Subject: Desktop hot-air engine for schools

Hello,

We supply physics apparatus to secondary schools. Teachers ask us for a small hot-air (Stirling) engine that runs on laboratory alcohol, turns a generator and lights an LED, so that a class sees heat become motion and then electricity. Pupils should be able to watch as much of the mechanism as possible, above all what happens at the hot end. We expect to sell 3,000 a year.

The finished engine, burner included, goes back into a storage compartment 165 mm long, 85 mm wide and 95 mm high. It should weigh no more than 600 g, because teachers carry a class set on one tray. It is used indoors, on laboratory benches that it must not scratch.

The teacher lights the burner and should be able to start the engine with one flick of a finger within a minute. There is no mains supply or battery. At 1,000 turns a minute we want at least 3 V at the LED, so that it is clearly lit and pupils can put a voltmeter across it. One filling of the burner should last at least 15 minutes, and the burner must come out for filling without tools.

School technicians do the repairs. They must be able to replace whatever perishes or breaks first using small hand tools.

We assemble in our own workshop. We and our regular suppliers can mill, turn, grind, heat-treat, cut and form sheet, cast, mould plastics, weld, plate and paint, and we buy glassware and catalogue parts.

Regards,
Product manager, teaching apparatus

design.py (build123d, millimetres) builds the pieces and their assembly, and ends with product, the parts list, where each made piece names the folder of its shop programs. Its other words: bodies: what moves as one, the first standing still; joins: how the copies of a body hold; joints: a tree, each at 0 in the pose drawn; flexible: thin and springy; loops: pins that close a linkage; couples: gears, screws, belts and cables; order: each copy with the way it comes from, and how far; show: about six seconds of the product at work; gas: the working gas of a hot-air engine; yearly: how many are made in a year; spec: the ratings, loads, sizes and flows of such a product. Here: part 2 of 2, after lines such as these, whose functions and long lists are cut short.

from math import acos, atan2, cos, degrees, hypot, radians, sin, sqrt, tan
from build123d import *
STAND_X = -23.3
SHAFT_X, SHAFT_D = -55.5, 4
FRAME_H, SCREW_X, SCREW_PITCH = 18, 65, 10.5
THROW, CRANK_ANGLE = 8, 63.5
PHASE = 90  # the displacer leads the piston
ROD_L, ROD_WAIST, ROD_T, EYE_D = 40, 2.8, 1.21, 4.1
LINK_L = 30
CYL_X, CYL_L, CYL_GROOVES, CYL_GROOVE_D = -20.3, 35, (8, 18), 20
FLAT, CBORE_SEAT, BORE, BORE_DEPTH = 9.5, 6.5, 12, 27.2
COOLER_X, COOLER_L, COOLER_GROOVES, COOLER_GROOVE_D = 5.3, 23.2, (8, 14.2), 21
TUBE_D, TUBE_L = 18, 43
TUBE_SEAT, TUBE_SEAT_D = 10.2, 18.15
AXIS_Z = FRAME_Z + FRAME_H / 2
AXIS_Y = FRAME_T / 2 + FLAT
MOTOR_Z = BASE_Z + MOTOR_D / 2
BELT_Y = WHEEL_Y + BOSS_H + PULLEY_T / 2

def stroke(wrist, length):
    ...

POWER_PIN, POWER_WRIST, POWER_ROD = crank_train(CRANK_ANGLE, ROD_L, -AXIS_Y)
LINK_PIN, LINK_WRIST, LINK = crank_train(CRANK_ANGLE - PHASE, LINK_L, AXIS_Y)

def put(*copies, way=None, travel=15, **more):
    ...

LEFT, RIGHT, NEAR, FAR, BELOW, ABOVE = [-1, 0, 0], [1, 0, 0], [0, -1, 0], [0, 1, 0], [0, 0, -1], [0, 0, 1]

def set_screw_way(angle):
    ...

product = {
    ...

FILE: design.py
    "joints": [
        {"name": "fly", "type": "hinge", "on": "frame", "moves": "crank", "at": [SHAFT_X, 0, AXIS_Z], "axis": FAR},
        {"name": "power pin", "type": "hinge", "on": "crank", "moves": "power rod", "at": POWER_PIN, "axis": FAR},
        {"name": "link pin", "type": "hinge", "on": "crank", "moves": "link", "at": LINK_PIN, "axis": FAR},
        {"name": "piston", "type": "slide", "on": "frame", "moves": "piston", "at": POWER_WRIST, "axis": RIGHT, "range": stroke(POWER_WRIST, ROD_L)},
        {"name": "displacer", "type": "slide", "on": "frame", "moves": "displacer", "at": LINK_WRIST, "axis": RIGHT, "range": stroke(LINK_WRIST, LINK_L)},
        {"name": "generator", "type": "hinge", "on": "frame", "moves": "rotor", "at": [STAND_X, BELT_Y, MOTOR_Z], "axis": FAR},
    ],
    "loops": [
        {"between": ["power rod", "piston"], "at": POWER_WRIST, "axis": FAR},
        {"between": ["link", "displacer"], "at": LINK_WRIST, "axis": FAR},
    ],
    "couples": [{"follows": "generator", "drive": "fly", "between": ["Generator pulley-1", "Crank pulley-1"], "belt": "Belt-1"}],
    "gas": {"crank": "fly", "turns": 1, "seed": [SHAFT_X + SCREW_X, 0, AXIS_Z],
            "box": [[CYL_X + 5, -AXIS_Y - BORE / 2 - 1, AXIS_Z - 11], [COOLER_X + TUBE_SEAT + TUBE_L + 1, AXIS_Y + 11, AXIS_Z + 11]],
            "hot_from": [COOLER_X + COOLER_L + 10, AXIS_Y, AXIS_Z], "hot_way": RIGHT},
    "order": [
        put("Base-1"),
        put("Foot-1", "Foot-2", "Foot-3", "Foot-4", way=BELOW),
        put("Burner ring-1", way=ABOVE),
        put("Button screw-5", "Button screw-6", way=ABOVE),
        put("Lower standoff-1", "Lower standoff-2", way=ABOVE),
        put("Button screw-1", "Button screw-2", way=BELOW),
        {"group": "generator", "steps": [
            put("Generator-1", "Generator shaft-1", "Generator brush holder-1", "Generator terminal-1", "Generator terminal-2"),
            put("LED-1", "LED anode-1", "LED cathode-1", way=NEAR)]},
        put("@generator", way=ABOVE, travel=40),
        put("Strap-1", way=ABOVE, travel=30),
        put("Strap screw-1", "Strap screw-2", way=ABOVE),
        {"group": "hot side", "steps": [
            put("Cooler-1"),
            put("Guide bush-1", way=LEFT),
            put("Tube seal-1", "Tube seal-2", way=RIGHT),  # folded, and let spring into their grooves
            {"group": "clevis", "steps": [
                put("Clevis-1"),
                put("Displacer link-1", way=LEFT),
                put("Clevis pin-1", way=NEAR),
                put("Displacer rod-1", way=RIGHT)]},
            put("@clevis", way=LEFT, travel=45),
            {"group": "displacer", "steps": [
                put("Displacer plug-1"),
                put("Displacer-1", way=RIGHT)]},
            put("@displacer", way=RIGHT),  # screwed dry against the rod's shoulder, with the clevis held
            put("Hot tube-1", way=RIGHT, travel=45),
            put("Crank bush-2", way=NEAR)]},  # its oil keeps it in the eye
        {"group": "cold side", "steps": [
            put("Power cylinder-1"),
            {"group": "piston", "steps": [
                put("Piston yoke-1"),
                put("Power rod-1", way=LEFT),
                put("Piston pin-1", way=NEAR),
                put("Piston-1", way=RIGHT)]},
            put("@piston", way=LEFT, travel=30),
            put("Crank bush-1", way=FAR)]},
        {"group": "stand", "steps": [
            put("Frame-1"),
            put("Bearing outer ring-1", "Bearing inner ring-1", way=NEAR),
            put("Bearing outer ring-2", "Bearing inner ring-2", way=FAR),
            put("Shaft-1", way=NEAR, travel=30),
            put("Flywheel-1", way=NEAR),
            put("Set screw-1", way=set_screw_way(CRANK_ANGLE), travel=25),
            put("Crank pulley-1", way=FAR),
            put("Set screw-2", way=set_screw_way(CRANK_ANGLE - PHASE), travel=25),
            put("Upper standoff-1", "Upper standoff-2", way=BELOW),
            put("Deck-1", way=BELOW),
            put("Button screw-3", "Button screw-4", way=BELOW)]},
        put("@stand", way=ABOVE),
        put("Nut-1", "Nut-2", way=ABOVE, travel=6),
        put("Generator pulley-1", way=FAR),
        put("Pulley screw-1", way=RIGHT, travel=6),
        put("Belt-1", in_place="wound"),  # an endless belt, stretched over both pulleys
        put("Port seal-1", way=NEAR),
        put("Port seal-2", way=FAR),
        put("@cold side", way=NEAR, travel=30),
        put("Cylinder screw-1", "Cylinder screw-2", way=NEAR, travel=40),  # through the frame: they carry the cylinder, and guide the cooler
        put("@hot side", way=FAR, travel=30),  # drawn up by the two screws
        put("Crank pin-1", way=NEAR),
        put("Crank pin-2", way=FAR),
        {"group": "burner", "steps": [
            put("Bottle-1"),
            put("Wick holder-1", way=ABOVE),
            put("Wick-1", in_place="threaded")]},  # pulled through the holder before that is seated
        put("@burner", path=[[0, 0, 4], [45, 0, 0]]),
    ],
    "show": [{"move": {"fly": 360}, "seconds": 2}, {"light": True, "seconds": 0.3}, {"move": {"fly": 2520}, "seconds": 4, "steady": True}],
    "spec": {"size": [148, 75, 84], "grams": 530,  # the flywheel overhangs the base
             "volts": 3.9,  # what the generator gives at 1,000 rpm of the engine; there is no supply
             "hot": {"Wick-1": 700},  # the flame; it brings the tube's dome to 400 C, while the mouth stays near the brass's 80 C
             "work": [{"drive": "fly", "by": "finger", "out": "piston", "travel": 2 * THROW}],
             "loads": [{"in": "Hot tube-1", "bar": 0.3}]},
}
